We build turning cells for machine shops and buy the robot for them under a framework contract, awarded by tender. We need a floor-mounted six-axis robot arm, with its gripper, that loads and unloads a CNC lathe. It must take out the finished part and put in the next blank in one visit, so that the spindle waits as little as possible. It works two shifts a day in coolant mist and chips. Some cells have trays behind the robot, others beside it.

The arm must not sag, nor the grip open, when power or air fails. If a main axis runs past its limit at full speed, something cheap and quick to replace should take the blow. The shop's own fitter must be able to change wearing parts, motors and the wrist. Price matters, but so does downtime: we expect a middle-priced machine.

| Need | Target or limit |
|---|---|
| Yearly volume | 400 |
| Load at the tool face, gripper included | 24 kg, centre 87 mm out |
| Workpieces held at once | two, 5 kg each |
| Reach, turning axis to wrist centre | at least 1,600 mm |
| Swivel | a full turn |
| Half turn at full reach and load | at most 1.5 s |
| Repeatability | ±0.1 mm |
| Width of the last 400 mm behind the tool face, wrist straight, hoses and their guides apart | at most 200 mm |
| Floor area of the standing part, without plugs | 520 × 650 mm |
| Mass with gripper | at most 330 kg |
| Protection | IP54 |
| Floor fixing | four M16 anchors on a 400 mm square; two 12 mm pins 280 mm apart, 205 mm from the centre |
| Tool face | ISO 9409-1-63-4-M6 |
| Supply | 400 V three-phase; air at 6 bar, G3/8 |

---

**What 24 kg at full stretch asks of the joints**

The shoulder stands 150 mm off the swivel axis, the lower arm is 760 mm long, and the wrist centre lies 860 mm along and 160 mm above the elbow. Stretched out, that reaches 150 + 760 + √(860² + 160²) = 1,785 mm. At 1,600 mm the elbow is therefore still bent.

I estimate 40 kg for the lower arm, 50 kg at the elbow, 12 kg for the forearm and 11 kg for the wrist. Held out level, the shoulder carries 9.81 × (24 × 1.85 + 11 × 1.64 + 12 × 1.25 + 50 × 0.76 + 40 × 0.35) ≈ 1,270 N m. A 4 kW motor gives 12.7 N m × 126, less a fifth for losses, or 1,280 N m. On these guesses that is just enough to hold, while the 3,800 N m peak moves the arm. The elbow carries about 410 N m against 600 rated.

At the bend axis the load is 24 × 9.81 × 0.212 = 50 N m, against 82 rated. Roll sees the same 50 N m when the tool is bent square, against 99. One 5 kg part, 118 mm off the flange axis, asks 6 N m of the flange drive's 33.

The main axes get cycloidal reducers, which take shocks and bring their own main bearings. The wrist gets strain-wave units, which are short and almost free of backlash.

**Keeping the wrist under 200 mm**

The obvious wrist has its motors beside its joints. But a 750 W motor with brake and encoder is 210 mm long, so lying across the wrist it already breaks the limit. Three of them would also hang 10 kg at the end of the forearm.

I put all three at the elbow and send their motion forward through shafts. The forearm's 160 mm offset lets these motors lie above the elbow motor; without it they would run into each other. The wrist is then a fork with a belt in each cheek, 180 mm over its covers.

**Three shafts on one axis**

An aluminium tube, 70 mm outside, turns the whole fork. The roll reducer's bearing locates it, and a pair of angular contact bearings in the forearm's nose floats 1 mm either way. Inside runs a steel tube for the bend, and inside that a 10 mm shaft for the flange. Spiral mitre gears in the fork's root turn both drives out to the cheek belts.

The thin shaft turns at 620 / 6 × 50 = 5,170 rpm. Held only near its ends, 546 mm apart, it would whirl at about 4,050 rpm. Two more needle bearings shorten the free span to 399 mm and raise that to about 7,600 rpm.

**A full turn, with the leads through the middle**

A solid swivel reducer would push the leads outside, where a full turn winds them round the base. I choose a hollow one. Its motor stands 110 mm aside and drives it through a 26:84 gear pair, 119:1 in all.

A fixed end stop would cost the swivel the width of its buffers and of the turret's dog. Here the dog pushes a slider along, which stands 25 mm off the middle at either limit, so that the range is ±180°. The buffer follows 4 mm later, about 1° at that radius.

**Iron below, aluminium above**

At 400 a year, sand casting suits the large hollow pieces. Die-casting tools wouldn't pay at that number, and welded boxes would need many seams and then the same milling. Base and turret are ductile iron, since their mass doesn't swing far. Lower arm, elbow housing, forearm and fork are A356, with draft, cored rooms and 3 mm of stock on machined faces.

The lower arm's waist is about 156 × 91 mm with 10 mm walls. The shoulder's whole peak torque would stress it there with about 29 MPa (3,800 N m over 132 cm³). Fatigue, and the arm's open ends, have yet to be worked out. With the arm on the foot's diagonal, an overrun of the shoulder pulls on a single anchor with up to 45 kN × 0.148 / 0.57 = 11.7 kN.

Pulleys, shafts, rings and the bend body are turned or milled from bar. Motors, reducers, bearings, mitre gears, seals and grippers are bought.

**Something cheap to take the blow**

Stretched and loaded, the arm has about 210 kg m² round the swivel. At 197°/s that is ½ × 210 × 3.44² ≈ 1,240 J. A rubber buffer alone would need a long stroke, and a hydraulic damper is dear and can leak.

I put a urethane buffer on an aluminium cup. At the drive's peak torque the shoulder presses with 3,800 / 0.148 = 26 kN, which the cup survives. At about 45 kN it folds, and 27 mm of folding takes 1,215 J. The elbow has a smaller cup, for 21 kN over 20 mm, or 420 J. A drive that still pushes adds 2,450 / 0.231 × 0.027 ≈ 290 J at the swivel, 3,800 / 0.148 × 0.027 ≈ 690 J at the shoulder and 1,500 / 0.107 × 0.020 ≈ 280 J at the elbow, and the rotors add more, so the cups of all three axes must be made bigger before release.

**Two grippers on one plate**

Picking up the blank after putting the finished part down would need two trips into the lathe. Two three-jaw grippers, 236 mm apart on one plate, change places with half a turn of the flange. Gripper and parts weigh about 16 kg. With the parts 200 mm ahead of the tool face they load the bend axis with 42 N m, within its 50. Springs and check valves hold the grip without air, and the valves stay as they are without power. Every motor has a brake.

**Leads that twist**

Fourteen lines run without a joint from the connector plate to the valves and motors. A loose turn of about a metre under the base's deck takes the swivel's twist. In the hollow lower arm 750 mm lie free, so that the elbow's ±123° twist them by 164° a metre. The gripper's hoses run outside the forearm and pay out from a spiral. That keeps the shafts' room free, but exposes the hoses to chips, so they need a sleeve, which isn't in the model yet.

**Building and servicing**

The turret is lowered onto the base with the swivel reducer already in it, followed by the main motors and the shoulder reducer, the lower arm, the elbow and the forearm with its shafts. The wrist is assembled on a bench and comes off by six screws. Two hatches open the belt case, and the wrist motors slide 1 mm either way to tension their belts. Eccentric idlers tension the cheek belts.

**Check against the brief**

- Load, 24 kg at 87 mm: met at elbow, roll, bend and flange. At the shoulder it is to be tested: 1,270 of 1,280 N m leaves nothing over, and the pieces as sized already exceed the mass budget, so a cycle shouldn't park the arm level at full stretch without its brake. Before release the arm must get lighter or its motor stronger.
- Two 5 kg workpieces: met at the bend axis, 42 of 50 N m; how fast 550 N a jaw can swing a wet part has to be worked out.
- Reach: met, 1,785 mm. Swivel: met, 360°.
- Half turn: about 0.91 + 0.29 = 1.2 s from 2,450 N m and 210 kg m², without the motor's own inertia. To be tested.
- Repeatability: to be tested.
- Width: met, 180 mm. Floor area: met, 460 × 579 mm with the connector housings.
- Mass: the budget is 274 kg, but the pieces as sized add up to nearer 293 kg. Both are within 330; to be weighed.
- IP54: lip seals, O-rings and gaskets are in place, and the base drains. To be tested.
- Floor fixing: met, 18 mm holes on a 400 mm square, 12 mm pin holes 280 mm apart and 205 mm out. Tool face: met, four M6 on 63 mm. Supply: met, 400 V motors, G3/8 inlet for 6 bar.
- Overrun: missed at all three main axes, whose cups are too small for a drive that still pushes. At the elbow's lower end and at both ends of the shoulder the arm also strikes something else too early, as told below.
- Holding without power or air, and changes of belts, motors and wrist by the fitter: to be tested.
- Price at 400 a year: not costed.
- Two shifts a day: the life of reducers, bearings, belts and leads has to be worked out.

Three more weak spots remain. In an overrun at the elbow's lower end the fork meets the turret before the cup has fully folded, and at the shoulder's rear end the lower arm meets a conduit holder. At the shoulder's front end, 155° from upright, the elbow axis would lie at 505 − 760 × cos 25° = −184 mm, so the elbow strikes the floor long before the stop. The brief sets a range for the swivel only, so before release the stop and the drive's limit at these three ends must move inward until the cup can fold fully before the fork, the lower arm or the elbow strikes. How many degrees of range that costs has to be worked out. The model still has the stops and limits at these three ends in their old places. The leads' twist, some 175° a metre under the deck, is close to the 180° that they are rated for, so the loop there should be made longer. The hoses to the gripper limit the flange: its ±455° hold for the bare flange only. With them on, its range must be found and set in the drive.

design.py (build123d, millimetres) builds the pieces and their assembly, and ends with product, the parts list, where each made piece names the folder of its shop programs. Its other words: bodies: what moves as one, the first standing still; joins: how the copies of a body hold; joints: a tree, each at 0 in the pose drawn; stops: copies that meet at the end of a range; couples: gears, screws, belts and cables; followers: pushed along until they touch; cables: drawn only; order: each copy with the way it comes from, and how far; show: about six seconds of the product at work; stands: false if it is held, hung or bolted down; mounted: what a wall, door or bench holds; pushed: stays until it is moved on; yearly: how many are made in a year; spec: the ratings, loads, sizes and flows of such a product; drives: what moves each axis; tools: tool points with their payload; tolerances: datums, sizes and fits that matter, by piece. Part 1 of 5:

FILE: design.py
"""Six-axis machine tending robot, 24 kg, with a double gripper."""

import math
from bisect import bisect
from collections import namedtuple
from functools import cache
from itertools import accumulate

from build123d import *


X, Y, Z = Vector(1, 0, 0), Vector(0, 1, 0), Vector(0, 0, 1)

# ---------------------------------------------------------------- axes and pose
SHOULDER_OFFSET, SHOULDER_HEIGHT = 150, 505
ARM_LENGTH, ELBOW_OFFSET, FOREARM_REACH, WRIST_REACH = 760, 160, 860, 125
SWIVEL_ANGLE = -90  # from the arm pointing away from the connector box
LEAN = 22  # lower arm, back from upright
DIP = 15  # forearm, below level
ROLL_ANGLE, BEND_ANGLE, FLANGE_ANGLE = -14, 17, 13
SWIVEL_RANGE, SHOULDER_RANGE = (-180, 180), (-105, 155)  # shoulder: forward from upright
ELBOW_RANGE = (-86, 160)  # forearm up from square to the lower arm
ROLL_RANGE, BEND_RANGE, FLANGE_RANGE = (-200, 200), (-125, 125), (-455, 455)  # of the bare flange: the bend ends short of where the nose meets the fork

SHOULDER = Vector(SHOULDER_OFFSET, 0, SHOULDER_HEIGHT)
FLOOR = Location()
ARM = Pos(SHOULDER) * Rot(0, -90 - LEAN, 0)  # x from the shoulder to the elbow
ELBOW = Pos((ARM * Pos(ARM_LENGTH, 0, 0)).position) * Rot(0, DIP, 0)  # x along the forearm
FOREARM = ELBOW * Pos(0, 0, ELBOW_OFFSET)  # on the roll axis
ROLLED = FOREARM * Rot(ROLL_ANGLE, 0, 0)
FORK = ROLLED * Pos(FOREARM_REACH, 0, 0)  # at the wrist centre
BEND = FORK * Rot(0, -BEND_ANGLE, 0)
FLANGE = BEND * Rot(FLANGE_ANGLE, 0, 0)

# ---------------------------------------------------------------- shop standards
PLAY = 0.04  # comes off every pilot and spigot
TIGHT = 0.03  # comes off the seats of pressed rings and pins, and onto pressed shafts
SNUG = 0.01  # comes onto the journals of inner rings
BOND = 0.02  # comes onto the seats of outer rings that float, or are slid in with retaining compound
SLIP = 0.1  # comes onto the holes that clocking dowels slide into
LEAD = 0.5  # lead-in chamfer
STOCK = 3  # on the machined faces of castings
DRAFT = 1.5
PITCH = {3: 0.5, 4: 0.7, 5: 0.8, 6: 1, 8: 1.25, 10: 1.5, 12: 1.75}
TAP_DRILL = {3: 2.5, 4: 3.3, 5: 4.2, 6: 5, 8: 6.8, 10: 8.5, 12: 10.2}
CLEAR = {3: 3.4, 4: 4.5, 5: 5.5, 6: 6.6, 8: 9, 10: 11, 12: 13.5}
HEAD = {3: (5.5, 2.5), 4: (7, 3), 5: (8.5, 4), 6: (10, 5), 8: (13, 6), 10: (16, 8), 12: (18, 10)}  # ISO 4762: across, key
POINT, JIG_POINT = 140, 118  # carbide drills; the twist drills of the jigs
O_CORD, O_GROOVE = 2, (2.6, 1.5)
WASHER = {10: (10.5, 20, 2), 12: (13, 24, 2.5)}  # ISO 7089
ZERO_PIN = (4, 6)  # a gauge with two such pins enters a hole in each of two links only when their axis stands at zero

# ---------------------------------------------------------------- features
Round = namedtuple("Round", "out bore start", defaults=((), 0))  # steps (diameter, up to z), outside and inside
Bore = namedtuple("Bore", "point out d depth lead", defaults=(LEAD,))  # from its mouth; out points away from the metal
Holes = namedtuple("Holes", "points out d depth kind sink", defaults=("drill", None))  # drill, jig (drilled in one), tap, ream, or gauge (reamed to its floor); sink: counterbore (d, depth)


def facing(point, out):
    """A place whose z points along out."""
    return Plane(Vector(point), x_dir=Z if abs(out.X) > 0.9 else X - out * out.X, z_dir=out).location


def aimed(origin, z, x):
    return Plane(Vector(origin), x_dir=x, z_dir=z).location


def along(place, way=Z):
    """A direction of a place, in the robot's coordinates."""
    return (place * Pos(way)).position - place.position


def point(place, *local):
    return (place * Pos(*local)).position


def four(size, x=0, y=0, z=0):
    return [Vector(x + i * size[0] / 2, y + j * size[1] / 2, z) for i in (-1, 1) for j in (-1, 1)]


def spaced(count, start=0):
    return tuple(start + 360 * k / count for k in range(count))


def ring(centre, out, pcd, angles):
    return [(facing(centre, out) * Rot(0, 0, a) * Pos(pcd / 2, 0, 0)).position for a in angles]


def bolt_circle(centre, out, circle, depth, kind, sink=None):
    """Tapped or clearance holes for a circle of screws (pcd, angles, thread)."""
    pcd, angles, size = circle
    return Holes(ring(centre, out, pcd, angles), out, size if kind == "tap" else CLEAR[size], depth, kind, sink)


def zero_hole(centre, out, radius):
    """The hole for the zero gauge in a link's outside, square to its axis."""
    return Holes([Vector(centre) + out * radius], out, *ZERO_PIN, "gauge")


def outline(points):
    """A face in XY from corners (x, y) or (x, y, radius)."""
    corners, marks = [Vector(*p[:2]) for p in points], []
    for k, p in enumerate(points):
        here = corners[k]
        back, on = (corners[k - 1] - here).normalized(), (corners[(k + 1) % len(points)] - here).normalized()
        if len(p) < 3 or not p[2]:
            marks.append([here])
            continue
        half = math.acos(back.dot(on)) / 2
        reach = p[2] / math.tan(half)
        marks.append([here + back * reach, here + (back + on).normalized() * (p[2] / math.sin(half) - p[2]), here + on * reach])
    edges = []
    for mark, following in zip(marks, marks[1:] + marks[:1]):
        if len(mark) == 3:
            edges.append(Edge.make_three_point_arc(*mark))
        if (following[0] - mark[-1]).length > 1e-6:
            edges.append(Edge.make_line(mark[-1], following[0]))
    return Face(Wire(edges))


def hexagon(key):
    return outline([(p.X, p.Y) for p in ring((0, 0, 0), Z, key / math.cos(math.radians(30)), spaced(6))])


def oblong(x0, x1, y0, y1, radius=0):
    return outline([(x0, y0, radius), (x1, y0, radius), (x1, y1, radius), (x0, y1, radius)])


def centred(size, x=0, y=0, radius=0):
    return oblong(x - size[0] / 2, x + size[0] / 2, y - size[1] / 2, y + size[1] / 2, radius)


def side(y):
    """The plane across y, with x and z as its own x and y."""
    return Plane.XZ.offset(-y)


def prism(face, out, length, taper=0, mode=Mode.ADD):
    """Extrudes a face along out; taper narrows it."""
    return extrude(face if face.normal_at().dot(out) > 0 else -face, amount=length, taper=taper, mode=mode)


def spun(points, at=Location(), mode=Mode.ADD):
    """Revolves a half section of (radius, z[, corner radius]) about the z of a place."""
    return revolve(at * Plane.XZ.location * outline(points), Axis.Z.located(at), mode=mode)


def peg(d, z0, z1, at=Location(), mode=Mode.ADD):
    return spun([(0, z0), (d / 2, z0), (d / 2, z1), (0, z1)], at, mode)


def contour(steps, start, way, lead=LEAD):
    """Corners (radius, z) of a stepped outside (way 1) or bore (way -1), with its standing edges chamfered."""
    points = []
    for k, (d, end) in enumerate(steps):
        begin, r = steps[k - 1][1] if k else start, d / 2
        broken = [d > 0 and (not 0 <= n < len(steps) or way * (d - steps[n][0]) > 2.5 * lead) for n in (k - 1, k + 1)]
        points += [(r - way * lead, begin), (r, begin + lead)] if broken[0] else [(r, begin)]
        points += [(r, end - lead), (r - way * lead, end)] if broken[1] else [(r, end)]
    return points


def turned(shape, at=Location(), lead=LEAD):
    bore = shape.bore or [(0, shape.out[-1][1])]
    spun(contour(shape.out, shape.start, 1, lead) + contour(bore, shape.start, -1, lead)[::-1], at)


def drilled_depth(holes):
    return holes.depth + {"tap": 3 * PITCH.get(holes.d, 0), "ream": 2}.get(holes.kind, 0)


def pilot_drill(holes):
    return TAP_DRILL[holes.d] if holes.kind == "tap" else round(holes.d - 0.2, 1) if holes.kind in ("ream", "gauge") else holes.d


def machine(*features):
    """Cuts bores and holes from the part that is being built."""
    for f in features:
        r = f.d / 2
        if isinstance(f, Bore):
            mouth = [(r + f.lead, 0), (r, -f.lead)] if f.lead else [(r, 0)]
            spun([(0, 0), *mouth, (r, -f.depth), (0, -f.depth)], facing(f.point, f.out), Mode.SUBTRACT)
            continue
        core, deep = pilot_drill(f) / 2, drilled_depth(f)
        top = [(f.sink[0] / 2, 0), (f.sink[0] / 2, -f.sink[1]), (r, -f.sink[1])] if f.sink else [(r, 0)]
        foot = [(core, -z) for z in sorted({f.depth, deep})] if core < r else []
        tip = deep + core / math.tan(math.radians((JIG_POINT if f.kind in ("jig", "gauge") else POINT) / 2))
        drill = Solid.revolve(Plane.XZ * outline([(0, 0), *top, (r, -f.depth), *foot, (0, -tip)]), 360, Axis.Z)
        add([facing(p, f.out) * drill for p in f.points], mode=Mode.SUBTRACT)


def turned_piece(shape, *features):
    with BuildPart() as piece:
        turned(shape)
        machine(*features)
    return piece.part


def face_off(point, out):
    """Removes all that stands beyond a machined face."""
    split(bisect_by=Plane(Vector(point), z_dir=out), keep=Keep.BOTTOM)


def face_stock(point, out, pull):
    """Ends a casting beyond a face that lies along the pull, with draft both ways from the parting."""
    for way in (pull, -pull):
        face_off(point, out + way * math.tan(math.radians(1.2)))


def keyway(width, reach, z0, z1):
    prism(Pos(0, 0, z0) * oblong(0, reach, -width / 2, width / 2), Z, z1 - z0, mode=Mode.SUBTRACT)


def key_shape(width, z0, z1, x):
    """The round-ended outline of a key or its seat, on the plane across x."""
    return Plane.YZ.offset(x) * oblong(-width / 2, width / 2, z0, z1, width / 2)


def flank(module, teeth, backlash, radii):
    """Half the angle of an involute tooth at each radius."""
    base = module * teeth / 2 * math.cos(math.radians(20))
    involute = lambda r: math.tan(a := math.acos(min(base / r, 1))) - a
    return [(math.pi / 2 - backlash / module) / teeth + involute(module * teeth / 2) - involute(r) for r in radii]


def gear_outline(module, teeth, backlash):
    pitch = module * teeth / 2
    root, tip = pitch - 1.25 * module, pitch + module
    low = max(root, pitch * math.cos(math.radians(20)))
    radii = [low, (low + tip) / 2, tip]
    halves = flank(module, teeth, backlash, radii)
    at = lambda r, a: Vector(r * math.cos(a), r * math.sin(a))
    edges, step = [], 2 * math.pi / teeth
    for k in range(teeth):
        up, down = ([at(r, k * step + way * h) for r, h in zip(radii, halves)] for way in (-1, 1))
        feet = at(root, k * step - halves[0]), at(root, k * step + halves[0]), at(root, (k + 1) * step - halves[0])
        edges += [Edge.make_three_point_arc(*up), Edge.make_three_point_arc(up[2], at(tip, k * step), down[2]), Edge.make_three_point_arc(*down[::-1]), Edge.make_line(*feet[1:])]
        if low > root:
            edges += [Edge.make_line(feet[0], up[0]), Edge.make_line(down[0], feet[1])]
    return Face(Wire(edges))


# ---------------------------------------------------------------- lofted bodies
def section(x, y0, y1, half_height, n, slope):
    """The outline across x: y0 to y1 wide, n from 2 (an ellipse) to 6 (nearly square). Both halves lean in from z = 0 by slope, the draft."""
    y, half, edges = (y0 + y1) / 2, (y1 - y0) / 2, []
    for high in (half_height, -half_height):
        lean = min(slope * half_height, 0.6 * half)
        turns = [k * math.pi / 400 for k in range(401)]
        rise = [abs(math.sin(t)) ** (2 / n) if 0 < k < 400 else 0 for k, t in enumerate(turns)]
        fine = [Vector(x, y + (half - lean * r) * math.copysign(abs(math.cos(t)) ** (2 / n), math.cos(t)), high * r) for t, r in zip(turns, rise)]
        run = [0, *accumulate((b - a).length for a, b in zip(fine, fine[1:]))]
        spots = [(bisect(run, s := run[-1] * k / 12) - 1, s) for k in range(1, 12)]
        points = [fine[0], *(fine[i] + (fine[i + 1] - fine[i]) * ((s - run[i]) / (run[i + 1] - run[i])) for i, s in spots), fine[-1]]
        ways = [Vector(0, -lean, way * high).normalized() * (run[-1] / 12) for way in (1, -1)]
        edges.append(Edge.make_spline(points, ways, parameters=list(range(13)), scale=False))
    return Wire(edges)


def even(rows, count=30):
    """Rows at even steps, on curves that pass through the given ones and never overshoot them."""
    steps = [math.hypot(b[0] - a[0], max(abs(v - u) for u, v in zip(a[1:4], b[1:4]))) for a, b in zip(rows, rows[1:])]
    rates = [[(v - u) / h for u, v in zip(a, b)] for a, b, h in zip(rows, rows[1:], steps)]
    slopes = [rates[0], *([2 * p * q / (p + q) if p * q > 0 else 0 for p, q in zip(a, b)] for a, b in zip(rates, rates[1:])), rates[-1]]
    out = []
    for i in range(count):
        s, k = i * sum(steps) / (count - 1), 0
        while k < len(steps) - 1 and s > steps[k]:
            s, k = s - steps[k], k + 1
        t, h = s / steps[k], steps[k]
        out.append([(1 + 2 * t) * (1 - t) ** 2 * a + t * (1 - t) ** 2 * h * p + t * t * (3 - 2 * t) * b + t * t * (t - 1) * h * q for a, b, p, q in zip(rows[k], rows[k + 1], slopes[k], slopes[k + 1])])
    return out


def lofted(rows, wall=0):
    """A smooth solid along x through rows (x, y0, y1, half height, n); with wall, the room inside it."""
    rows = even([(x, y0 + wall, y1 - wall, half - wall, n) for x, y0, y1, half, n in rows])
    return Solid.make_loft([section(*row, math.tan(math.radians(DRAFT))) for row in rows])


# ================================================================ bought units
# AC servo motors with brake and absolute encoder; flanges to the usual 130 and 80 mm frames. Own z: along the shaft, 0 at the flange.
Servo = namedtuple("Servo", "square flange pilot pilot_high screws shaft shaft_long shoulder stator brake encoder")
BIG_SERVO = Servo(130, 14, 110, 6, (145, spaced(4, 45), 8), 22, 55, 7, 180, 58, 42)  # the shaft's shoulder holds a gear clear of the pilot
ELBOW_SERVO = BIG_SERVO._replace(stator=105, brake=45, encoder=35)
WRIST_SERVO = Servo(80, 8, 70, 3, (90, spaced(4, 45), 6), 19, 40, 4, 122, 50, 38)
MOTOR_KEY = 6  # DIN 6885 A, 2.5 proud of the shaft
SOCKET_HIGH, POWER_SOCKET, SIGNAL_SOCKET, PLUG_HIGH, PLUG_REACH = 16, 23, 17, 36, 28  # M23 x 1 and M17 x 1 receptacles


def sockets(servo):
    """Where the power and encoder plugs sit on a motor."""
    cap = 0.42 * servo.square
    return (facing((0, servo.square / 2 + 4, 22 - servo.stator), Y), facing((0, cap + 4, -servo.stator - servo.brake - servo.encoder / 2), Y))


def seal_step(point, out):
    """The step at the mouth of a main motor's pilot, for its O-ring."""
    return Bore(point, out, BIG_SERVO.pilot + 2 * O_GROOVE[1], O_GROOVE[0])


def motor_section(servo, less=0):
    """The square body, with its corners hollowed for the screws."""
    half, (pcd, angles, size) = servo.square / 2 - less, servo.screws
    with BuildSketch() as body:
        add(oblong(-half, half, -half, half))
        for turn in angles:
            add(Rot(0, 0, turn) * oblong(pcd / 2 - size - 1.5, pcd, -3 * size, 3 * size, size), mode=Mode.SUBTRACT)
    return body.sketch.face()


@cache
def make_motor_case(servo):
    half, room = servo.square / 2, 0.55 * servo.square
    with BuildPart() as case:
        prism(oblong(-half, half, -half, half, servo.screws[2] + 2), -Z, servo.flange)
        prism(Pos(0, 0, -servo.flange) * motor_section(servo), -Z, 16)
        prism(Pos(0, 0, -servo.flange) * motor_section(servo, 2), -Z, servo.stator - servo.flange)
        prism(Pos(0, 0, -servo.stator) * motor_section(servo), Z, 40)
        turned(Round([(servo.pilot - PLAY, servo.pilot_high)], start=-1))
        with Locations(sockets(servo)[0]):
            Box(30, 30, 10, align=(Align.CENTER, Align.CENTER, Align.MAX))
        peg(POWER_SOCKET, 0, SOCKET_HIGH, sockets(servo)[0])
        peg(room, 14 - servo.stator, -20, mode=Mode.SUBTRACT)
        peg(servo.shaft + 6.2, -servo.stator, servo.pilot_high, mode=Mode.SUBTRACT)
        machine(bolt_circle((0, 0, 0), Z, servo.screws, servo.flange + 1, "drill"))
    return case.part


@cache
def make_motor_brake(servo):
    with BuildPart() as brake:
        prism(Pos(0, 0, -servo.stator) * motor_section(servo, 1), -Z, servo.brake)
        peg(0.6 * servo.square, -servo.stator - 12, -servo.stator, mode=Mode.SUBTRACT)
        peg(servo.shaft + 6.2, -servo.stator - servo.brake, -servo.stator, mode=Mode.SUBTRACT)
    return brake.part


@cache
def make_motor_encoder(servo):
    front, r = -servo.stator - servo.brake, 0.42 * servo.square
    with BuildPart() as encoder:
        spun([(0, front - servo.encoder), (r, front - servo.encoder, 6), (r, front), (r - 4, front), (r - 4, front - 16), (0, front - 16)])
        with Locations(sockets(servo)[1]):
            Box(24, 24, 7, align=(Align.CENTER, Align.CENTER, Align.MAX))
        peg(SIGNAL_SOCKET, 0, SOCKET_HIGH, sockets(servo)[1])
    return encoder.part


def shaft_thread(servo):
    return Holes([Z * servo.shaft_long], Z, 8, 22, "tap")


@cache
def make_motor_rotor(servo):
    """Code disc, brake disc, magnet core and keyed shaft."""
    back, journal = -servo.stator - servo.brake, servo.shaft + 6
    with BuildPart() as rotor:
        turned(Round([(0.5 * servo.square, back - 8), (journal, -servo.stator - 10), (0.55 * servo.square, -servo.stator - 3), (journal, 14.2 - servo.stator),
                      (0.55 * servo.square - 1, -20.2), (journal, servo.shoulder), (servo.shaft - PLAY / 2, servo.shaft_long)], start=back - 11))
        prism(key_shape(MOTOR_KEY - PLAY / 2, servo.shoulder + 4, servo.shaft_long - 3, servo.shaft / 2 - 2), X, 4.5)
        if servo.square > 100:
            machine(shaft_thread(servo))
    return rotor.part


@cache
def make_plug(socket):
    """A keyed, angled plug with its coupling nut; the cable leaves along x."""
    r = socket / 2 + 2
    with BuildPart() as plug:
        spun([(socket / 2, 2), (r + 1, 2), (r + 1, 16), (r - 1, 18), (r - 1, PLUG_HIGH + r, r - 2), (0, PLUG_HIGH + r), (0, SOCKET_HIGH), (socket / 2, SOCKET_HIGH)])
        spun([(0, 0), (r - 3, 0), (r - 3, 20), (r - 5, PLUG_REACH), (0, PLUG_REACH)], facing(Z * PLUG_HIGH, X))
    return plug.part


# Two-stage cycloidal reducers with their own main bearings and lip seal. Own z: 0 at the output face, toward the motor
Cycloid = namedtuple("Cycloid", "flange pilot carrier flange_from flange_to length case_screws output_screws bore ratio")
SWIVEL_GEAR = Cycloid(250, 199, 176, 33, 53, 71, (228, spaced(12, 15), 10), (150, spaced(8, 22.5), 12), 73, 36.75)
SHOULDER_GEAR = Cycloid(238, 202, 179, 16, 36, 104, (220, spaced(16, 11.25), 10), (150, spaced(12, 15), 12), 24, 126)
ELBOW_GEAR = Cycloid(183, 151, 133, 14, 30, 70, (168, spaced(12, 15), 8), (110, spaced(12, 15), 10), 24, 121)
CARRIER_SEAT, CASE_BAND = 4, 14  # depth of the carrier in its recess; length of the case's pilot
INPUT_LONG, INPUT_SLEEVE = 92, 55
GREASE_RECESS, CRANK_WAY = 2, 10  # new grease spreads in a recess of the output face, and passes along the three cranks to the motor's side


def o_rings(gear):
    """Bore and height of the O-rings under the case's flange and on the output face."""
    return (gear.pilot + 1, gear.flange_to - O_GROOVE[1] / 2), (gear.output_screws[0] - 26, O_GROOVE[1] / 2)


def grease_circle(gear):
    """The circle of the cranks, on which the inlet opens."""
    return o_rings(gear)[1][0] - 2 * CRANK_WAY


def o_groove(bore, z):
    r, (wide, deep) = (bore + O_CORD) / 2, O_GROOVE
    spun([(r - wide / 2, z - deep / 2), (r + wide / 2, z - deep / 2), (r + wide / 2, z + deep / 2), (r - wide / 2, z + deep / 2)], mode=Mode.SUBTRACT)


def carrier_threads(gear):
    return bolt_circle((0, 0, 0), -Z, gear.output_screws, 2 * gear.output_screws[2] + 1, "tap")


@cache
def make_cycloid_case(gear):
    middle, inside = gear.length / 2, gear.carrier + 0.4
    with BuildPart() as case:
        turned(Round([(gear.pilot - 2, gear.flange_from), (gear.flange, gear.flange_to), (gear.pilot - PLAY, gear.flange_to + CASE_BAND - 1), (gear.pilot - 11, gear.length - 1)],
                     [(inside, middle - 6), (inside - 8, middle + 6), (inside, gear.length - 1)], CARRIER_SEAT + 2))
        machine(bolt_circle(Z * gear.flange_from, -Z, gear.case_screws, 21, "drill"))
        o_groove(*o_rings(gear)[0])
    return case.part


@cache
def make_cycloid_carrier(gear):
    middle, outside = gear.length / 2, gear.carrier - PLAY
    well, recess = 90 if gear.bore > 50 else 42, grease_circle(gear) + CRANK_WAY + 2
    with BuildPart() as carrier:
        turned(Round([(outside, middle - 6.2), (outside - 8, middle + 6.2), (outside, gear.length)], [(recess, GREASE_RECESS), (gear.bore, gear.length - 20), (well, gear.length)]))
        machine(carrier_threads(gear), Holes(ring((0, 0, 0), -Z, grease_circle(gear), spaced(3)), -Z, CRANK_WAY, gear.length))
        o_groove(*o_rings(gear)[1])
    return carrier.part


@cache
def make_input_gear():
    """Sits on the motor's shaft, in the motor's coordinates; a screw through its stem holds it."""
    start, end = BIG_SERVO.shoulder, BIG_SERVO.shaft_long
    with BuildPart() as gear:
        turned(Round([(40, start + INPUT_SLEEVE), (22, start + INPUT_LONG)], [(BIG_SERVO.shaft, end + 0.5), (CLEAR[8], start + INPUT_LONG)], start))
        keyway(MOTOR_KEY, BIG_SERVO.shaft / 2 + 2.8, start, end)
    return gear.part


CENTRE_SEAT, CENTRE_SPIGOT, CENTRE_SCREWS = 83, 80, (104, spaced(6), 6)  # the swivel reducer's hollow input, in its coordinates
CENTRE_THREADS = bolt_circle(Z * CENTRE_SEAT, Z, CENTRE_SCREWS, 11, "tap")


@cache
def make_swivel_input():
    with BuildPart() as sleeve:
        turned(Round([(89, 73), (118, CENTRE_SEAT), (CENTRE_SPIGOT - PLAY / 2, 104), (B6815[0] + SNUG, 113)], [(66, 113)], 51.2))
        machine(CENTRE_THREADS)
    return sleeve.part


# Strain-wave reducers with crossed roller output bearings and seals. Own z: 0 at the output face, toward the input
ROLL_RATIO, BEND_RATIO, FLANGE_RATIO = 50, 80, 50
ROLL_PILOT, ROLL_FLANGE = 120, (38, 48)
ROLL_CASE_SCREWS, ROLL_OUTPUT_SCREWS, ROLL_INPUT_SCREWS = (131, spaced(8), 5), (94, spaced(8), 6), (42, spaced(4, 45), 4)
ROLL_RECESS, ROLL_INPUT_D, ROLL_INPUT_END = 108, 52, 52.5
FLOAT = 1  # either way, of the bearings that only steady a long shaft
WAVE_WASHER, WAVE_STRIP, WAVE_PRESS = (26.5, 31.5, 1.5), 0.3, 0.2  # bore, outside, fitted height; how far it is drawn into its bearing
ROLL_OUTPUT_THREADS = bolt_circle(Z * 2, -Z, ROLL_OUTPUT_SCREWS, 11, "tap")
ROLL_INPUT_THREADS = bolt_circle(Z * ROLL_INPUT_END, Z, ROLL_INPUT_SCREWS, 8, "tap")
BEND_PILOT, BEND_FLANGE_D, BEND_OUTPUT_D, BEND_FLANGE = 86, 107, 63, (26, 36)
BEND_CASE_SCREWS, BEND_OUTPUT_SCREWS = (96, spaced(8, 22.5), 5), (42, spaced(8, 22.5)[1:-1], 6)
BEND_OUTPUT_THREADS = bolt_circle((0, 0, 0), -Z, BEND_OUTPUT_SCREWS, 12, "tap")
BEND_DOWEL, BEND_DOWELS = (8, 16), (BEND_OUTPUT_SCREWS[0], (-22.5, 22.5))  # they back up the screws against the torque, where the mitre gear leaves no room for screw heads
BEND_OUTPUT_DOWELS = Holes(ring((0, 0, 0), -Z, *BEND_DOWELS), -Z, BEND_DOWEL[0] - TIGHT, 11, "ream")
BEND_INPUT_THREAD = Holes([Z * 57.5], Z, 4, 10, "tap")
NOSE_PILOT, NOSE_FLANGE_D, NOSE_OUTPUT_D, NOSE_REAR_PILOT, NOSE_FLANGE = 68, 93, 54, 50, (23, 32)
NOSE_CASE_SCREWS, NOSE_OUTPUT_SCREWS = (82, spaced(8, 22.5), 5), (30, spaced(6, 30), 5)
NOSE_OUTPUT_THREADS = bolt_circle((0, 0, 0), -Z, NOSE_OUTPUT_SCREWS, 10, "tap")
NOSE_O_RING = (17, O_GROOVE[1] / 2)  # round the output's bore, under the tool flange
SMALL_SHAFT, TUBE_SHAFT = 10, 20
SMALL_KEY, KEY_LONG, KEY_DEPTH, KEYWAY_DEPTH = 3, 10, 1.8, 1.4  # DIN 6885 A
SMALL_HUB = 16  # of the keyed parts that clamp a wrist bearing's inner ring


def small_keyway(bore):
    return SMALL_KEY, bore / 2 + KEYWAY_DEPTH


def key_seats(d, stations):
    """Where the keys lie in a shaft: the middle of each seat's floor."""
    return [Pos(d / 2 - KEY_DEPTH, 0, z) for z in stations]


@cache
def make_key():
    with BuildPart() as key:
        prism(key_shape(SMALL_KEY, -KEY_LONG / 2, KEY_LONG / 2, 0), X, SMALL_KEY)
    return key.part


def unit_piece(shape, *features):
    with BuildPart() as piece:
        turned(shape, lead=0.3)
        machine(*features)
    return piece.part


def make_roll_case():
    return unit_piece(Round([(ROLL_PILOT - PLAY, ROLL_FLANGE[0]), (142, ROLL_FLANGE[1]), (100, 50)], [(108.4, 20), (113, 26), (108.4, 45), (ROLL_INPUT_D + 0.4, 50)], 7),
                      bolt_circle(Z * ROLL_FLANGE[1], Z, ROLL_CASE_SCREWS, 10.5, "drill"))


def make_roll_output():
    return unit_piece(Round([(116, 6), (108, 20.2), (112.6, 25.8), (108, 44)], [(ROLL_RECESS, 2), (ROLL_INPUT_D + 0.4, 22), (102, 44)]), ROLL_OUTPUT_THREADS)


def make_roll_input():
    seat = FLOAT + B6804[2] + WAVE_WASHER[2]
    return unit_piece(Round([(ROLL_INPUT_D, 32), (101, 44), (ROLL_INPUT_D - PLAY, ROLL_INPUT_END)], [(28, ROLL_INPUT_END - seat), (B6804[1] + BOND, ROLL_INPUT_END)], 10), ROLL_INPUT_THREADS)


def make_bend_case():
    return unit_piece(Round([(BEND_PILOT - PLAY, BEND_FLANGE[0]), (BEND_FLANGE_D, BEND_FLANGE[1]), (67, 41.5)], [(63.4, 10), (70, 14), (63.4, 34), (19.4, 41.5)], 4),
                      bolt_circle(Z * BEND_FLANGE[1], Z, BEND_CASE_SCREWS, 10.5, "drill"))


def make_bend_output():
    return unit_piece(Round([(BEND_OUTPUT_D - PLAY, 10.2), (69.6, 13.8), (63, 33)], [(0, 18), (59, 33)]), BEND_OUTPUT_THREADS, BEND_OUTPUT_DOWELS)


def make_bend_input():
    with BuildPart() as shaft:
        turned(Round([(19, 24), (58, 33.8), (19, 42), (10 - PLAY / 2, 57.5)], start=18.2), lead=0.3)
        prism(key_shape(SMALL_KEY - PLAY / 2, 45, 55, 4), X, 2.2)
        machine(BEND_INPUT_THREAD)
    return shaft.part


def make_nose_case():
    return unit_piece(Round([(NOSE_PILOT - PLAY, NOSE_FLANGE[0]), (NOSE_FLANGE_D, NOSE_FLANGE[1]), (NOSE_REAR_PILOT - PLAY, 38)], [(54.4, 9), (60, 13), (54.4, 31), (20.4, 38)], 2.5),
                      bolt_circle(Z * NOSE_FLANGE[1], Z, NOSE_CASE_SCREWS, 9.5, "drill"))


def make_nose_output():
    with BuildPart() as output:
        turned(Round([(NOSE_OUTPUT_D - PLAY, 9.2), (59.6, 12.8), (54, 30)], [(14, 15), (50, 30)]), lead=0.3)
        machine(NOSE_OUTPUT_THREADS)
        o_groove(*NOSE_O_RING)
    return output.part


def make_nose_input():
    with BuildPart() as generator:
        turned(Round([(49, 30.8), (20, 41), (SMALL_HUB, 44)], [(14, 28), (10, 44)], 22), lead=0.3)
        keyway(*small_keyway(SMALL_SHAFT), 28, 44)
    return generator.part


# Hardened and ground spiral mitre gears, a right hand with a left. Each is keyed, and its thrust holds it on a shim that sets the mesh. Own origin: the apex of the pitch cone
MITRE_MODULE, MITRE_SPIRAL, MITRE_BACK, MITRE_SHIM, MITRE_KEY = 1.5, 20, 38, 0.5, 32
Mitre = namedtuple("Mitre", "teeth face bore hub screw hand")  # screw: z of the set screw
SMALL_MITRE, LEFT_MITRE = (Mitre(20, 6, SMALL_SHAFT, 18, 20, hand) for hand in (1, -1))
BEND_MITRE, TUBE_MITRE = Mitre(30, 8, SMALL_SHAFT, 18, 31, 1), Mitre(30, 8, TUBE_SHAFT, 30, 31, -1)
SMALL_SHIM, TUBE_SHIM = (SMALL_SHAFT + 0.1, 16, MITRE_SHIM), (TUBE_SHAFT + 0.1, 28, MITRE_SHIM)  # DIN 988
SHAFT_NOSE = 17  # where a gear's shaft ends


def mitre_screw(mitre):
    return Holes([Vector(0, mitre.hub / 2, mitre.screw)], Y, 4, 7, "tap")


@cache
def make_mitre(mitre):
    m, slope, bore, hub, back = MITRE_MODULE, math.sqrt(0.5), mitre.bore / 2, mitre.hub / 2, MITRE_BACK - MITRE_SHIM
    pitch = m * mitre.teeth / 2
    cone, toe = pitch / slope, 1 - mitre.face * slope / pitch
    radii = [cone + m * k for k in (-1.25, -0.5, 0.25, 1)]
    tooth = list(zip(radii, flank(m, mitre.teeth / slope, 0.06, radii)))
    points = []
    for k in range(mitre.teeth):
        for r, half in [(r, -h) for r, h in tooth] + tooth[::-1]:
            a, across = 2 * math.pi * (k + 0.25) / mitre.teeth + half / slope, r * slope / (pitch - (r - cone) * slope)
            points.append(Vector(across * math.cos(a), across * math.sin(a), 1) * pitch)
    wind = mitre.hand * math.degrees(math.tan(math.radians(MITRE_SPIRAL)) / slope)
    sections = [[(p * k).rotate(Axis.Z, wind * math.log(k * p.length / cone)) for p in points] for k in (0.6, 0.85, 1.15)]
    spirals = [Edge.make_three_point_arc(*run) for run in zip(*sections)]
    skin = [Face.make_surface_from_curves(a, b) for a, b in zip(spirals, spirals[1:] + spirals[:1])] + [Face(Wire.make_polygon(end)) for end in sections[::2]]
    tip, root = (pitch + 1.1 * m * slope, pitch - 1.1 * m * slope), (pitch - 2 * m * slope, pitch + 2 * m * slope)
    with BuildPart() as gear:
        add(Solid(Shell(skin)))
        spun([(bore, root[1] * toe), (root[0] * toe, root[1] * toe), (tip[0] * toe, tip[1] * toe), tip, root, (bore, root[1])], mode=Mode.INTERSECT)
        spun([(bore, root[1]), (hub, root[1]), (hub, back - 1), (hub - 1, back), (bore, back)])
        keyway(*small_keyway(mitre.bore), 0, back)
        machine(mitre_screw(mitre))
    return gear.part


# Bearings (bore, outside, width), seals and small standard parts
B6900, B63000, B6804, B6815, B71913 = (10, 22, 6), (10, 26, 12), (20, 32, 7), (75, 95, 10), (65, 90, 13)
SWIVEL_SEAL, ROLL_SEAL, SHAFT_SEAL, TUBE_SEAL, NEEDLE_SEAL = (60, 80, 8), (72, 85, 8), (13, 22, 5), (22, 28, 4), (10, 14, 3)
NEEDLE, THRUST = (10, 14, 10), (10, 24, 4)  # HK 1010; AXK 1024 with its two washers


@cache
def make_inner_ring(size):
    d, outside, wide = size
    return unit_piece(Round([(d + 0.32 * (outside - d), wide)], [(d, wide)]))


@cache
def make_outer_ring(size):
    """With the balls and seals, which stand back from its faces."""
    d, outside, wide = size
    inside, rim = (d + 0.32 * (outside - d)) / 2 + 0.05, (outside - 0.3 * (outside - d)) / 2
    with BuildPart() as outer:
        spun(contour([(outside, wide)], 0, 1, 0.3) + [(rim, wide), (rim, wide - 0.3), (inside, wide - 0.3), (inside, 0.3), (rim, 0.3), (rim, 0)])
    return outer.part


@cache
def make_sleeve(d, outside, long):
    with BuildPart() as sleeve:
        turned(Round([(outside, long)], [(d, long)]), lead=min(0.3, long / 5))
    return sleeve.part


@cache
def make_washer(thread):
    bore, outside, thick = WASHER[thread]
    with BuildPart() as washer:
        Cylinder(outside / 2, thick, align=(Align.CENTER, Align.CENTER, Align.MIN))
        Hole(bore / 2)
    return washer.part


@cache
def make_lip_seal(size):
    """Its back stands on z = 0, and its lip points up, toward the grease."""
    r, outside, wide = size[0] / 2, size[1] / 2, size[2]
    wall = min(wide, 1.25 * (outside - r)) / 4
    with BuildPart() as seal:
        spun([(outside - wall / 4, 0), (outside, wall / 4), (outside, wide - wall / 4), (outside - wall / 4, wide), (outside - wall, wide), (outside - wall, wall),
              (r + 1.25 * wall, wall), (r + 1.25 * wall, wide - wall), (r + wall / 2, wide - wall), (r, wide - 1.75 * wall), (r + 0.6 * wall, 0)])
    return seal.part


@cache
def make_o_ring(bore):
    with BuildPart() as o_ring:
        Torus((bore + O_CORD) / 2, O_CORD / 2)
    return o_ring.part


def socket(key, top, deep):
    prism(Pos(0, 0, top) * hexagon(key), -Z, deep, mode=Mode.SUBTRACT)


@cache
def make_screw(standard, d, long):
    r, (head, key), tip = d / 2, HEAD[d], 0.12 * min(d, 5)
    shank = [(0, -long), (r - tip, -long), (r, tip - long), (r, 0)]
    with BuildPart() as screw:
        if standard == "ISO4762":
            spun(shank + [(head / 2, 0), (head / 2, 0.9 * d), (head / 2 - 0.09 * d, d), (0, d)])
            socket(key, d, 0.55 * d)
        elif standard == "ISO4026":
            spun(shank + [(0, 0)])
            socket(d / 2, 0, 0.45 * min(d, long))
        else:
            rim = 1.175 * d if standard == "ISO 7380-2" else 0.95 * d
            spun(shank + [(rim, 0), (rim, 0.08 * d), (0.86 * d, 0.22 * d), (0.39 * d, 0.55 * d), (0, 0.55 * d)])
            socket(0.62 * d, 0.55 * d, 0.33 * d)
    return screw.part


@cache
def make_pin(d, long):
    with BuildPart() as pin:
        turned(Round([(d, long)]), lead=d / 10)
    return pin.part


def make_wave_washer():
    bore, outside, high = WAVE_WASHER
    crest = high + WAVE_PRESS - WAVE_STRIP
    wave = [(-outside / 2, 0), (-0.42 * outside, 0), (-0.08 * outside, crest), (0.08 * outside, crest), (0.42 * outside, 0), (outside / 2, 0)]
    with BuildPart() as washer:
        prism(side(-outside) * outline(wave + [(x, z + WAVE_STRIP) for x, z in wave[::-1]]), Y, 2 * outside)
        spun([(bore / 2, -1), (outside / 2 - 0.05, -1), (outside / 2 - 0.05, 2 * high), (bore / 2, 2 * high)], mode=Mode.INTERSECT)
    return washer.part


def make_eye_bolt():
    """DIN 580, M12."""
    with BuildPart() as eye:
        spun([(0, -20), (5, -20), (6, -19), (6, 0), (15, 0), (15, 4), (9, 11), (0, 11)])
        with Locations(Pos(0, 0, 26) * Rot(90, 0, 0)):
            Torus(21, 6)
    return eye.part


# Conduit holders for NW 29 corrugated conduit. Own z: up from the foot; the conduit runs along x.
CONDUIT, HOLDER_SCREWS, HOLDER_SEAT = 34, 56, 14
HOLDER_HIGH, HOLDER_HALF = 40, 25


def holder_holes(high, apart=HOLDER_SCREWS):
    return Holes([Vector(0, way * apart / 2, high) for way in (-1, 1)], Z, CLEAR[6], high + 1, sink=(11, high - HOLDER_SEAT))


@cache
def make_holder():
    with BuildPart() as holder:
        prism(Plane.YZ.offset(-19) * outline([(-36, 0), (36, 0), (36, HOLDER_HIGH + 32, 30), (-36, HOLDER_HIGH + 32, 30)]), X, 38)
        chamfer(holder.edges().filter_by(lambda e: abs(e.center().X) > 18 and e.center().Z > 1), 3)
        turned(Round([(46, HOLDER_HALF)], start=-HOLDER_HALF), facing(Z * HOLDER_HIGH, X), 2)
        peg(CONDUIT + 1, -30, 30, facing(Z * HOLDER_HIGH, X), Mode.SUBTRACT)
        machine(holder_holes(80))
    return holder.part


# The swivel holder. Its head turns with the forearm, and grips the leads on the elbow's axis, so that the elbow never pulls them.
# Its foot is a hood, open toward the arm's hollow, that doesn't touch them
DUCT, DUCT_BEND, DUCT_LOW, FREE_BEND = 30, 38, 30, 80
PIVOT_HIGH, PIVOT_SCREWS, HOOD_R, HOOD_OPENING = DUCT_LOW + FREE_BEND, 72, 43, 40
PIVOT_NECK = [(44, PIVOT_HIGH + 3), (38, PIVOT_HIGH + 7)]
PIVOT_HOLES = holder_holes(PIVOT_HIGH, PIVOT_SCREWS)
HEAD_SWEEP, HEAD_CUFF = 120, 20


def in_head(angle):
    """A place on the middle of the head's bend; its z points along the leads."""
    return Pos(DUCT_BEND, 0, PIVOT_HIGH) * Rot(0, angle, 0) * Pos(-DUCT_BEND, 0, 0)


def duct_bend(d, mode=Mode.ADD):
    revolve(in_head(0) * Face(Wire.make_circle(d / 2)), Axis((DUCT_BEND, 0, PIVOT_HIGH), Y), HEAD_SWEEP, mode=mode)


def make_holder_foot():
    half, top = HOOD_OPENING / 2, PIVOT_NECK[1][1]
    with BuildPart() as foot:
        spun([(0, 0), (HOOD_R, 0), (HOOD_R, 64, 40), (27, top, 3), (0, top)])
        prism(Plane.YZ.offset(half) * oblong(-half, half, 5, PIVOT_HIGH - 6, 10), -X, HOOD_R + half, mode=Mode.SUBTRACT)
        peg(HOOD_OPENING - 2, DUCT_LOW, PIVOT_HIGH, mode=Mode.SUBTRACT)
        for d, end in PIVOT_NECK:
            peg(d + 0.2, PIVOT_HIGH - 0.1, end + 0.1, mode=Mode.SUBTRACT)
        machine(PIVOT_HOLES)
    return foot.part


def make_holder_head():
    mouth = in_head(HEAD_SWEEP)
    with BuildPart() as head:
        duct_bend(DUCT + 12)
        peg(2 * DUCT_BEND, PIVOT_HIGH - 1, PIVOT_NECK[1][1] + 0.1, mode=Mode.SUBTRACT)
        turned(Round([PIVOT_NECK[0], (PIVOT_NECK[1][0], PIVOT_NECK[1][1] + 1)], start=PIVOT_HIGH))
        turned(Round([(46, HEAD_CUFF)], start=-3), mouth, 1)
        duct_bend(DUCT, Mode.SUBTRACT)
        peg(CONDUIT + 1, 0, HEAD_CUFF, mouth, Mode.SUBTRACT)
    return head.part


CLAMP_FEET, CLAMP_FOOT, CLAMP_HALF = 31, 5, 15  # harness clamps: half the distance of their two screws, thickness of their lugs, half their length


def make_harness_clamp(high, bore):
    """A split block with a rubber lining, on a foot. Own z: up from the foot; the leads run along x."""
    with BuildPart() as clamp:
        prism(oblong(-CLAMP_HALF, CLAMP_HALF, -24, 24, 5), Z, high + 20)
        fillet(clamp.edges().group_by(Axis.Z)[-1], 3)
        prism(Pos(0, 0, high - 1.5) * oblong(-CLAMP_HALF - 1, CLAMP_HALF + 1, -25, 25, 6), Z, 3)
        prism(oblong(-9, 9, -CLAMP_FEET - 7, CLAMP_FEET + 7, 6), Z, CLAMP_FOOT)
        peg(bore, -CLAMP_HALF - 1, CLAMP_HALF + 1, facing(Z * high, X), Mode.SUBTRACT)
        machine(Holes([Vector(0, way * CLAMP_FEET, CLAMP_FOOT) for way in (-1, 1)], Z, CLEAR[5], CLAMP_FOOT + 1))
    return clamp.part


def clamp_threads(place, depth):
    return Holes([(place * Pos(0, way * CLAMP_FEET, 0)).position for way in (-1, 1)], Z, 5, depth, "tap")


# Eyes for the gripper's hoses: two clips grip them, and they slide through the guide. Own z: along the screw; the hoses run along x
Eye = namedtuple("Eye", "bore aside high")
HOSE, CLIP_HIGH, CLIP_HALF, CLIP_EYE, GUIDE_EYE = 6, 10, 6, Eye(18.5, 18, 14), Eye(68, -44, 34)


@cache
def make_hose_eye(eye):
    with BuildPart() as clip:
        peg(2 * CLIP_HALF, 0, CLIP_HIGH)
        prism(Pos(0, 0, 3) * oblong(1 - CLIP_HALF, CLIP_HALF - 1, *sorted((0, eye.aside))), Z, CLIP_HIGH - 4)
        turned(Round([(eye.bore + 6, CLIP_HALF)], start=-CLIP_HALF), facing((0, eye.aside, eye.high), X), 1)
        machine(*(Bore(Vector(0, eye.aside, eye.high) + way * CLIP_HALF, way, eye.bore, CLIP_HALF, 1) for way in (X, -X)), Holes([Z * CLIP_HIGH], Z, CLEAR[4], CLIP_HIGH + 1))
    return clip.part


VALVE_SCREWS, VALVE_HIGH, VALVE_HALF = 14, 28, 30
VALVE_PORTS, VALVE_INLET = [Vector(42, y, z) for y in (-7, 7) for z in (20, 8)], Vector(-42, 0, 10)
VALVE_SOCKET, SWITCH_SOCKET, SMALL_SOCKET_HIGH, SMALL_PLUG = 12, 8, 9, 26  # M12 x 1 and M8 x 1 receptacles; length of their plugs
VALVE_PLUG, SWITCH_PLUGS = facing((-VALVE_HALF, 0, 38), -X), [facing((VALVE_HALF, y, 38), X) for y in (-9, 9)]


def make_valve_block():
    """Two 5/2 impulse valves on their manifold, between two end plates that carry the sockets."""
    with BuildPart() as valve:
        prism(oblong(-VALVE_HALF, VALVE_HALF, -17, 17, 2), Z, VALVE_HIGH + 20)
        prism(Pos(0, 0, VALVE_HIGH) * oblong(-22, 22, -5, 5, 1), Z, 20, mode=Mode.SUBTRACT)
        for port in VALVE_PORTS:
            peg(9, -13, 0, facing(port, X))
        peg(12, -13, 0, facing(VALVE_INLET, -X))
        for d, place in [(VALVE_SOCKET, VALVE_PLUG)] + [(SWITCH_SOCKET, place) for place in SWITCH_PLUGS]:
            peg(d, 0, SMALL_SOCKET_HIGH, place)
        machine(Holes([Vector(way * VALVE_SCREWS, 0, VALVE_HIGH) for way in (-1, 1)], Z, CLEAR[4], VALVE_HIGH + 1))
    return valve.part


@cache
def make_small_plug(socket):
    """A keyed, straight plug with its coupling nut."""
    return unit_piece(Round([(socket + 3, 12), (socket, SMALL_PLUG)], [(socket, SMALL_SOCKET_HIGH), (0, SMALL_PLUG)], 1))


# ================================================================ end stops of the main axes
# A buffer takes a run-in at the drive's peak torque. An overrun at full speed, reach and load folds up the aluminium cup behind it, which is then renewed; the screw backs out through the cup's seat.
# The large cup folds at 45 kN over 27 mm, and with its buffer takes the 1300 J of swivel or shoulder; the small one at 21 kN over 20 mm, for the elbow's 420 J.
# Own z: from the cup's rim toward what strikes it
Stop = namedtuple("Stop", "cup wall long buffer")
LARGE_STOP, SMALL_STOP = Stop(28, 3, 45, 32), Stop(20, 2, 35, 25)
CUP_FLOOR, BUFFER_HIGH = 4, 12
STOP_MARGIN = 1  # degrees beyond the range
BUFFER_THREAD = Holes([Vector()], -Z, 6, 7, "tap")


def cup_shape(stop):
    return Round([(stop.cup, stop.long)], [(stop.cup - 2 * stop.wall, stop.long - CUP_FLOOR), (0, stop.long)])


def cup_hole(stop):
    return Holes([Z * stop.long], Z, CLEAR[6], CUP_FLOOR + 1)


@cache
def make_crush_cup():
    return turned_piece(cup_shape(LARGE_STOP), cup_hole(LARGE_STOP))


@cache
def make_small_crush_cup():
    return turned_piece(cup_shape(SMALL_STOP), cup_hole(SMALL_STOP))


@cache
def make_buffer(stop):
    """Polyurethane, bonded to a steel plate with a nut."""
    with BuildPart() as buffer:
        spun([(0, 0), (stop.buffer / 2, 0), (stop.buffer / 2, BUFFER_HIGH, 1), (0, BUFFER_HIGH)])
        machine(BUFFER_THREAD)
    return buffer.part


# At shoulder and elbow both stops stand on one bracket, in the gap that the arm's lug never enters; two pins carry the blow. Own origin: on the axis, x through the middle of the gap
Chevron = namedtuple("Chevron", "stop limits radius lug inside thick")  # radius of the buffers; half width of the lug; where it begins, clear of the reducer
SHOULDER_STOP, ELBOW_STOP = Chevron(LARGE_STOP, SHOULDER_RANGE, 148, 22, 124, 32), Chevron(SMALL_STOP, ELBOW_RANGE, 107, 17, 95, 26)
CHEVRON_LEG, CHEVRON_PIN_IN, CHEVRON_SCREW_OUT = 30, 18, 14  # width of its legs; the pins, in from the buffers; its screw, out from where it begins
ARM_BUFFER_PIN, BUFFER_SEAT = (16, 60), 35  # hardened; their depth in the castings


def half_gap(chevron):
    return (360 - chevron.limits[1] + chevron.limits[0]) / 2 - STOP_MARGIN


def cup_seat(chevron):
    """How far the cups' seats lie behind the middle of the lug as it strikes."""
    return chevron.lug + BUFFER_HIGH + chevron.stop.long


def behind_lug(chevron, way, out, back, z=0):
    """A point so far out along the lug as it strikes on one side, and so far behind its middle."""
    return point(Rot(0, 0, way * half_gap(chevron)), out, -way * back, z)


def cup_places(chevron):
    return [facing(behind_lug(chevron, way, chevron.radius, cup_seat(chevron), chevron.stop.buffer / 2 + 1.5), behind_lug(chevron, way, 0, -1)) for way in (1, -1)]


def chevron_outline(chevron):
    turn, front, end = math.radians(half_gap(chevron)), cup_seat(chevron), chevron.radius + chevron.stop.cup / 2 + 4
    leg = [((chevron.inside - front * math.sin(turn)) / math.cos(turn), front, 6), (end, front, 3), (end, front + CHEVRON_LEG, 3)]
    half = [(*tuple(behind_lug(chevron, 1, out, back))[:2], corner) for out, back, corner in leg]
    return outline([*half, ((front + CHEVRON_LEG) / math.sin(turn), 0, 40), *((x, -y, corner) for x, y, corner in half[::-1])])


def chevron_holes(chevron):
    """For its pins, its own screw, and the screws of the two buffers."""
    pins = [behind_lug(chevron, way, chevron.radius - CHEVRON_PIN_IN, cup_seat(chevron) + CHEVRON_LEG / 2, chevron.thick) for way in (1, -1)]
    return [Holes(pins, Z, ARM_BUFFER_PIN[0] + SLIP, chevron.thick + 1, "ream"), Holes([Vector(chevron.inside + CHEVRON_SCREW_OUT, 0, chevron.thick)], Z, CLEAR[10], chevron.thick + 1, sink=(17, 11)),
            *(Holes([place.position], along(place), CLEAR[6], CHEVRON_LEG + 1) for place in cup_places(chevron))]


def chevron_seat(chevron, place, thread):
    """The holes for its pins and its screw in the casting."""
    pins, screw = ([point(place, p.X, p.Y, 0) for p in holes.points] for holes in chevron_holes(chevron)[:2])
    return Holes(pins, -Y, ARM_BUFFER_PIN[0] - TIGHT, BUFFER_SEAT + 0.5, "ream"), Holes(screw, -Y, 10, thread, "tap")


def stop_bracket(chevron):
    with BuildPart() as bracket:
        prism(chevron_outline(chevron), Z, chevron.thick)
        machine(*chevron_holes(chevron))
    return bracket.part


def make_shoulder_stop_bracket():
    return stop_bracket(SHOULDER_STOP)


def make_elbow_stop_bracket():
    return stop_bracket(ELBOW_STOP)


# ================================================================ base
FOOT, FOOT_HIGH, ANCHORS = 460, 24, 400
DRUM_R, DRUM_HIGH, BASE_WALL = 196, 200, 10
DECK_LOW, DECK_TOP = 143, 165  # the swivel reducer stands on the deck
BOX_HALF, BOX_END, BOX_HIGH = 170, -316, 138
BOX_OPENING = (150, 24, 121)  # half width, bottom, top
BOX_STEP = -204  # where the room behind the connector plate narrows
TUBE_D = 60
STOP_Y, STOP_SIZE = -231, (214, 106, 66)
STOP_FLOOR = BOX_HIGH - 2

BASE_SEAT = Bore(Z * (DECK_TOP + CARRIER_SEAT), Z, SWIVEL_GEAR.carrier, CARRIER_SEAT)
BASE_BOSS = Bore(Z * (DECK_TOP + CARRIER_SEAT + 5), Z, 210, 5, 0)
BASE_TUBE_SEAT = Bore(Z * DECK_TOP, Z, TUBE_D, 28)
BASE_UNDERSIDE = Bore(Z * (DECK_LOW - 5), -Z, 186, 5, 0)
BASE_CARRIER_HOLES = bolt_circle(Z * DECK_LOW, -Z, SWIVEL_GEAR.output_screws, 24, "drill")
ANCHOR_HOLES = Holes([Vector(i * ANCHORS / 2, j * ANCHORS / 2, FOOT_HIGH + 1) for i in (-1, 1) for j in (-1, 1)], Z, 18, 30, sink=(34, 3))
BASE_PIN_HOLES = Holes([Vector(i * 140, 205, 0) for i in (-1, 1)], -Z, 12, 27, "ream")
EYE_HOLES = Holes([Vector(i * 203, j * 150, FOOT_HIGH + 1) for j in (1, -1) for i in (-1, 1)], Z, 12, 29, "tap", (34, 3))  # for a four-leg sling
PLATE_SCREWS = [(x, z) for x in (-157, -53, 53, 157) for z in (14, 128)]
BASE_PLATE_THREADS = Holes([Vector(x, BOX_END, z) for x, z in PLATE_SCREWS], -Y, 5, 12, "tap")
PLATE_MIDDLE, BAR_SCREWS, BAR_SIZE = 72, (-135, 135), (290, 20, 35)  # the cable bar lies level with the connectors
BASE_BAR_THREADS = Holes([Vector(x, BOX_STEP, PLATE_MIDDLE - BAR_SIZE[2] / 2) for x in BAR_SCREWS], -Y, 6, 13, "tap")
BASE_EARTH_THREAD = Holes([Vector(BAR_SCREWS[0], BOX_STEP, 98)], -Y, 5, 10, "tap")
STOP_SCREWS, STOP_BOSS_LOW = (180, 78), 100  # they go into bosses under the roof

BASE_STOP_THREADS = Holes(four(STOP_SCREWS, y=STOP_Y, z=STOP_FLOOR), Z, 12, 24, "tap")
GUTTER = DECK_TOP - 3, DECK_TOP - 6  # the floor round the reducer falls outward, to four drains
BASE_DRAINS = [Holes([way * DRUM_R + Z * (GUTTER[1] + 7)], way, 16, 30, "jig") for way in ring((0, 0, 0), Z, 2, spaced(4, 45))]
INLET_RIB = (-12, 12, DECK_LOW - 3, DECK_TOP + 1, 6)  # the swivel's grease goes in through a rib of the deck, under the reducer
BASE_PLUG = Holes([Vector(0, DRUM_R - 3, DECK_LOW + 10)], Y, 12, 18, "tap")
BASE_GREASE_WAYS = [Holes(BASE_PLUG.points, Y, TAP_DRILL[12], DRUM_R - 3 - grease_circle(SWIVEL_GEAR) / 2, "jig"), Holes([Vector(0, grease_circle(SWIVEL_GEAR) / 2, DECK_TOP)], Z, 8, 12, "jig")]
BASE_ZERO = zero_hole(Z * (DRUM_HIGH - 14), -X, DRUM_R - 4)


def stop_outline(more=0, corner=6):
    """The plan of the stop block, which lies round the drum, or with more that of its pad."""
    with BuildSketch() as plan:
        Rectangle(STOP_SIZE[0] + 2 * more, STOP_SIZE[1] + 2 * more)
        with Locations((0, -STOP_Y)):
            Circle(DRUM_R - more / 2, mode=Mode.SUBTRACT)
        fillet(plan.vertices(), corner)
    return plan.sketch.face()


def stop_pad():
    return Pos(0, STOP_Y, STOP_FLOOR) * stop_outline(4, 9)


def inlet_rib(mode):
    prism(side(TUBE_D) * oblong(*INLET_RIB), Y, DRUM_R - BASE_WALL - TUBE_D, mode=mode)


@cache
def base_outside():
    """The base as cast, before its core is taken out."""
    top = DRUM_R - DRUM_HIGH * math.tan(math.radians(DRAFT))
    with BuildPart() as base:
        prism(Pos(0, 0, -STOCK) * oblong(-BOX_HALF - 2, BOX_HALF + 2, BOX_END - 5.5, -60, 6), Z, BOX_HIGH + STOCK, DRAFT)
        fillet(base.edges().group_by(Axis.Z)[-1], 2)
        prism(Pos(0, 0, -STOCK) * oblong(-FOOT / 2, FOOT / 2, -FOOT / 2, FOOT / 2, 30), Z, FOOT_HIGH + STOCK, 3)
        spun([(0, 10), (DRUM_R + 22, 10), (DRUM_R + 22, FOOT_HIGH - 1), (DRUM_R - 1, FOOT_HIGH + 3, 14), (top, DRUM_HIGH, 3), (top - BASE_WALL - 1, DRUM_HIGH, 3), (top - BASE_WALL - 3, GUTTER[1], 8),
              (104, GUTTER[0], 4), (100, DECK_TOP + CARRIER_SEAT + STOCK), (0, DECK_TOP + CARRIER_SEAT + STOCK)])
        inlet_rib(Mode.ADD)
    return base.part


@cache
def base_room():
    """The core: the hollow under the deck, the way to the connector plate and the hole for the cable tube."""
    half, low, high = BOX_OPENING
    with BuildPart() as room:
        spun([(0, -STOCK), (DRUM_R - BASE_WALL, -STOCK), (DRUM_R - BASE_WALL - 4, DECK_LOW + 3, 12), (96, DECK_LOW + 3, 4), (90, DECK_LOW - STOCK), (26, DECK_LOW - STOCK), (26, DRUM_HIGH), (0, DRUM_HIGH)])
        prism(side(BOX_END - 10) * oblong(-half, half, low, high, 14), Y, 40)
        prism(side(BOX_END + 20) * oblong(-half - 8, half + 8, BASE_WALL, high + 4, 14), Y, BOX_STEP - BOX_END - 20)
        prism(side(BOX_END + 100) * oblong(-120, 120, BASE_WALL, high + 4, 14), Y, 90)
        for p in four(STOP_SCREWS, y=STOP_Y):
            spun([(0, STOP_BOSS_LOW), (13, STOP_BOSS_LOW, 5), (17, BOX_HIGH), (0, BOX_HIGH)], Pos(p), Mode.SUBTRACT)
        inlet_rib(Mode.SUBTRACT)
    return room.part


def make_base():
    with BuildPart() as base:
        add(base_outside())
        add(base_room(), mode=Mode.SUBTRACT)
        face_off((0, 0, 0), -Z)
        face_off(Y * BOX_END, -Y)
        prism(stop_pad(), Z, BOX_HIGH - STOP_FLOOR + 1, mode=Mode.SUBTRACT)
        machine(BASE_BOSS, BASE_SEAT, BASE_TUBE_SEAT, BASE_UNDERSIDE, BASE_CARRIER_HOLES, ANCHOR_HOLES, BASE_PIN_HOLES, EYE_HOLES)
        machine(BASE_PLATE_THREADS, BASE_BAR_THREADS, BASE_EARTH_THREAD, BASE_STOP_THREADS, BASE_ZERO, *BASE_DRAINS, *BASE_GREASE_WAYS, BASE_PLUG)
    return base.part


TUBE_INSIDE, TUBE_TOP = 50, 124
CABLE_TUBE = Round([(TUBE_D + 3 * TIGHT, 0), (68, 4), (TUBE_D, TUBE_TOP)], [(TUBE_INSIDE, TUBE_TOP)], DECK_LOW - DECK_TOP)  # pressed into the deck


def make_cable_tube():
    with BuildPart() as tube:
        turned(CABLE_TUBE, lead=1)
    return tube.part


def make_edge_bush():
    """Rounds the cable tube's lower mouth."""
    r = TUBE_INSIDE / 2 + TIGHT
    with BuildPart() as bush:
        spun([(r - 3, -5, 4), (r + 4, -5, 2), (r + 4, 0), (r, 0), (r, 11), (r - 1, 12), (r - 3, 12, 1)])
    return bush.part


# Swivel stop: the turret's dog pushes a slider along the block against one of two buffers, so that the axis turns a full circle. Own origin: under the block's middle.
STOP_WALL, STOP_AXIS = 10, 50  # the end walls, on which the cups stand; the height of the cups
STOP_SLOT, STOP_GUIDE = (STOP_SIZE[0] - 2 * STOP_WALL, 42), (56, 14.3)  # the slider's foot runs on the base, in a guide under the block
SLIDER_FOOT, SLIDER_POST, SLIDER_HIGH = (70, 55, 14), (22, 41.4), 92
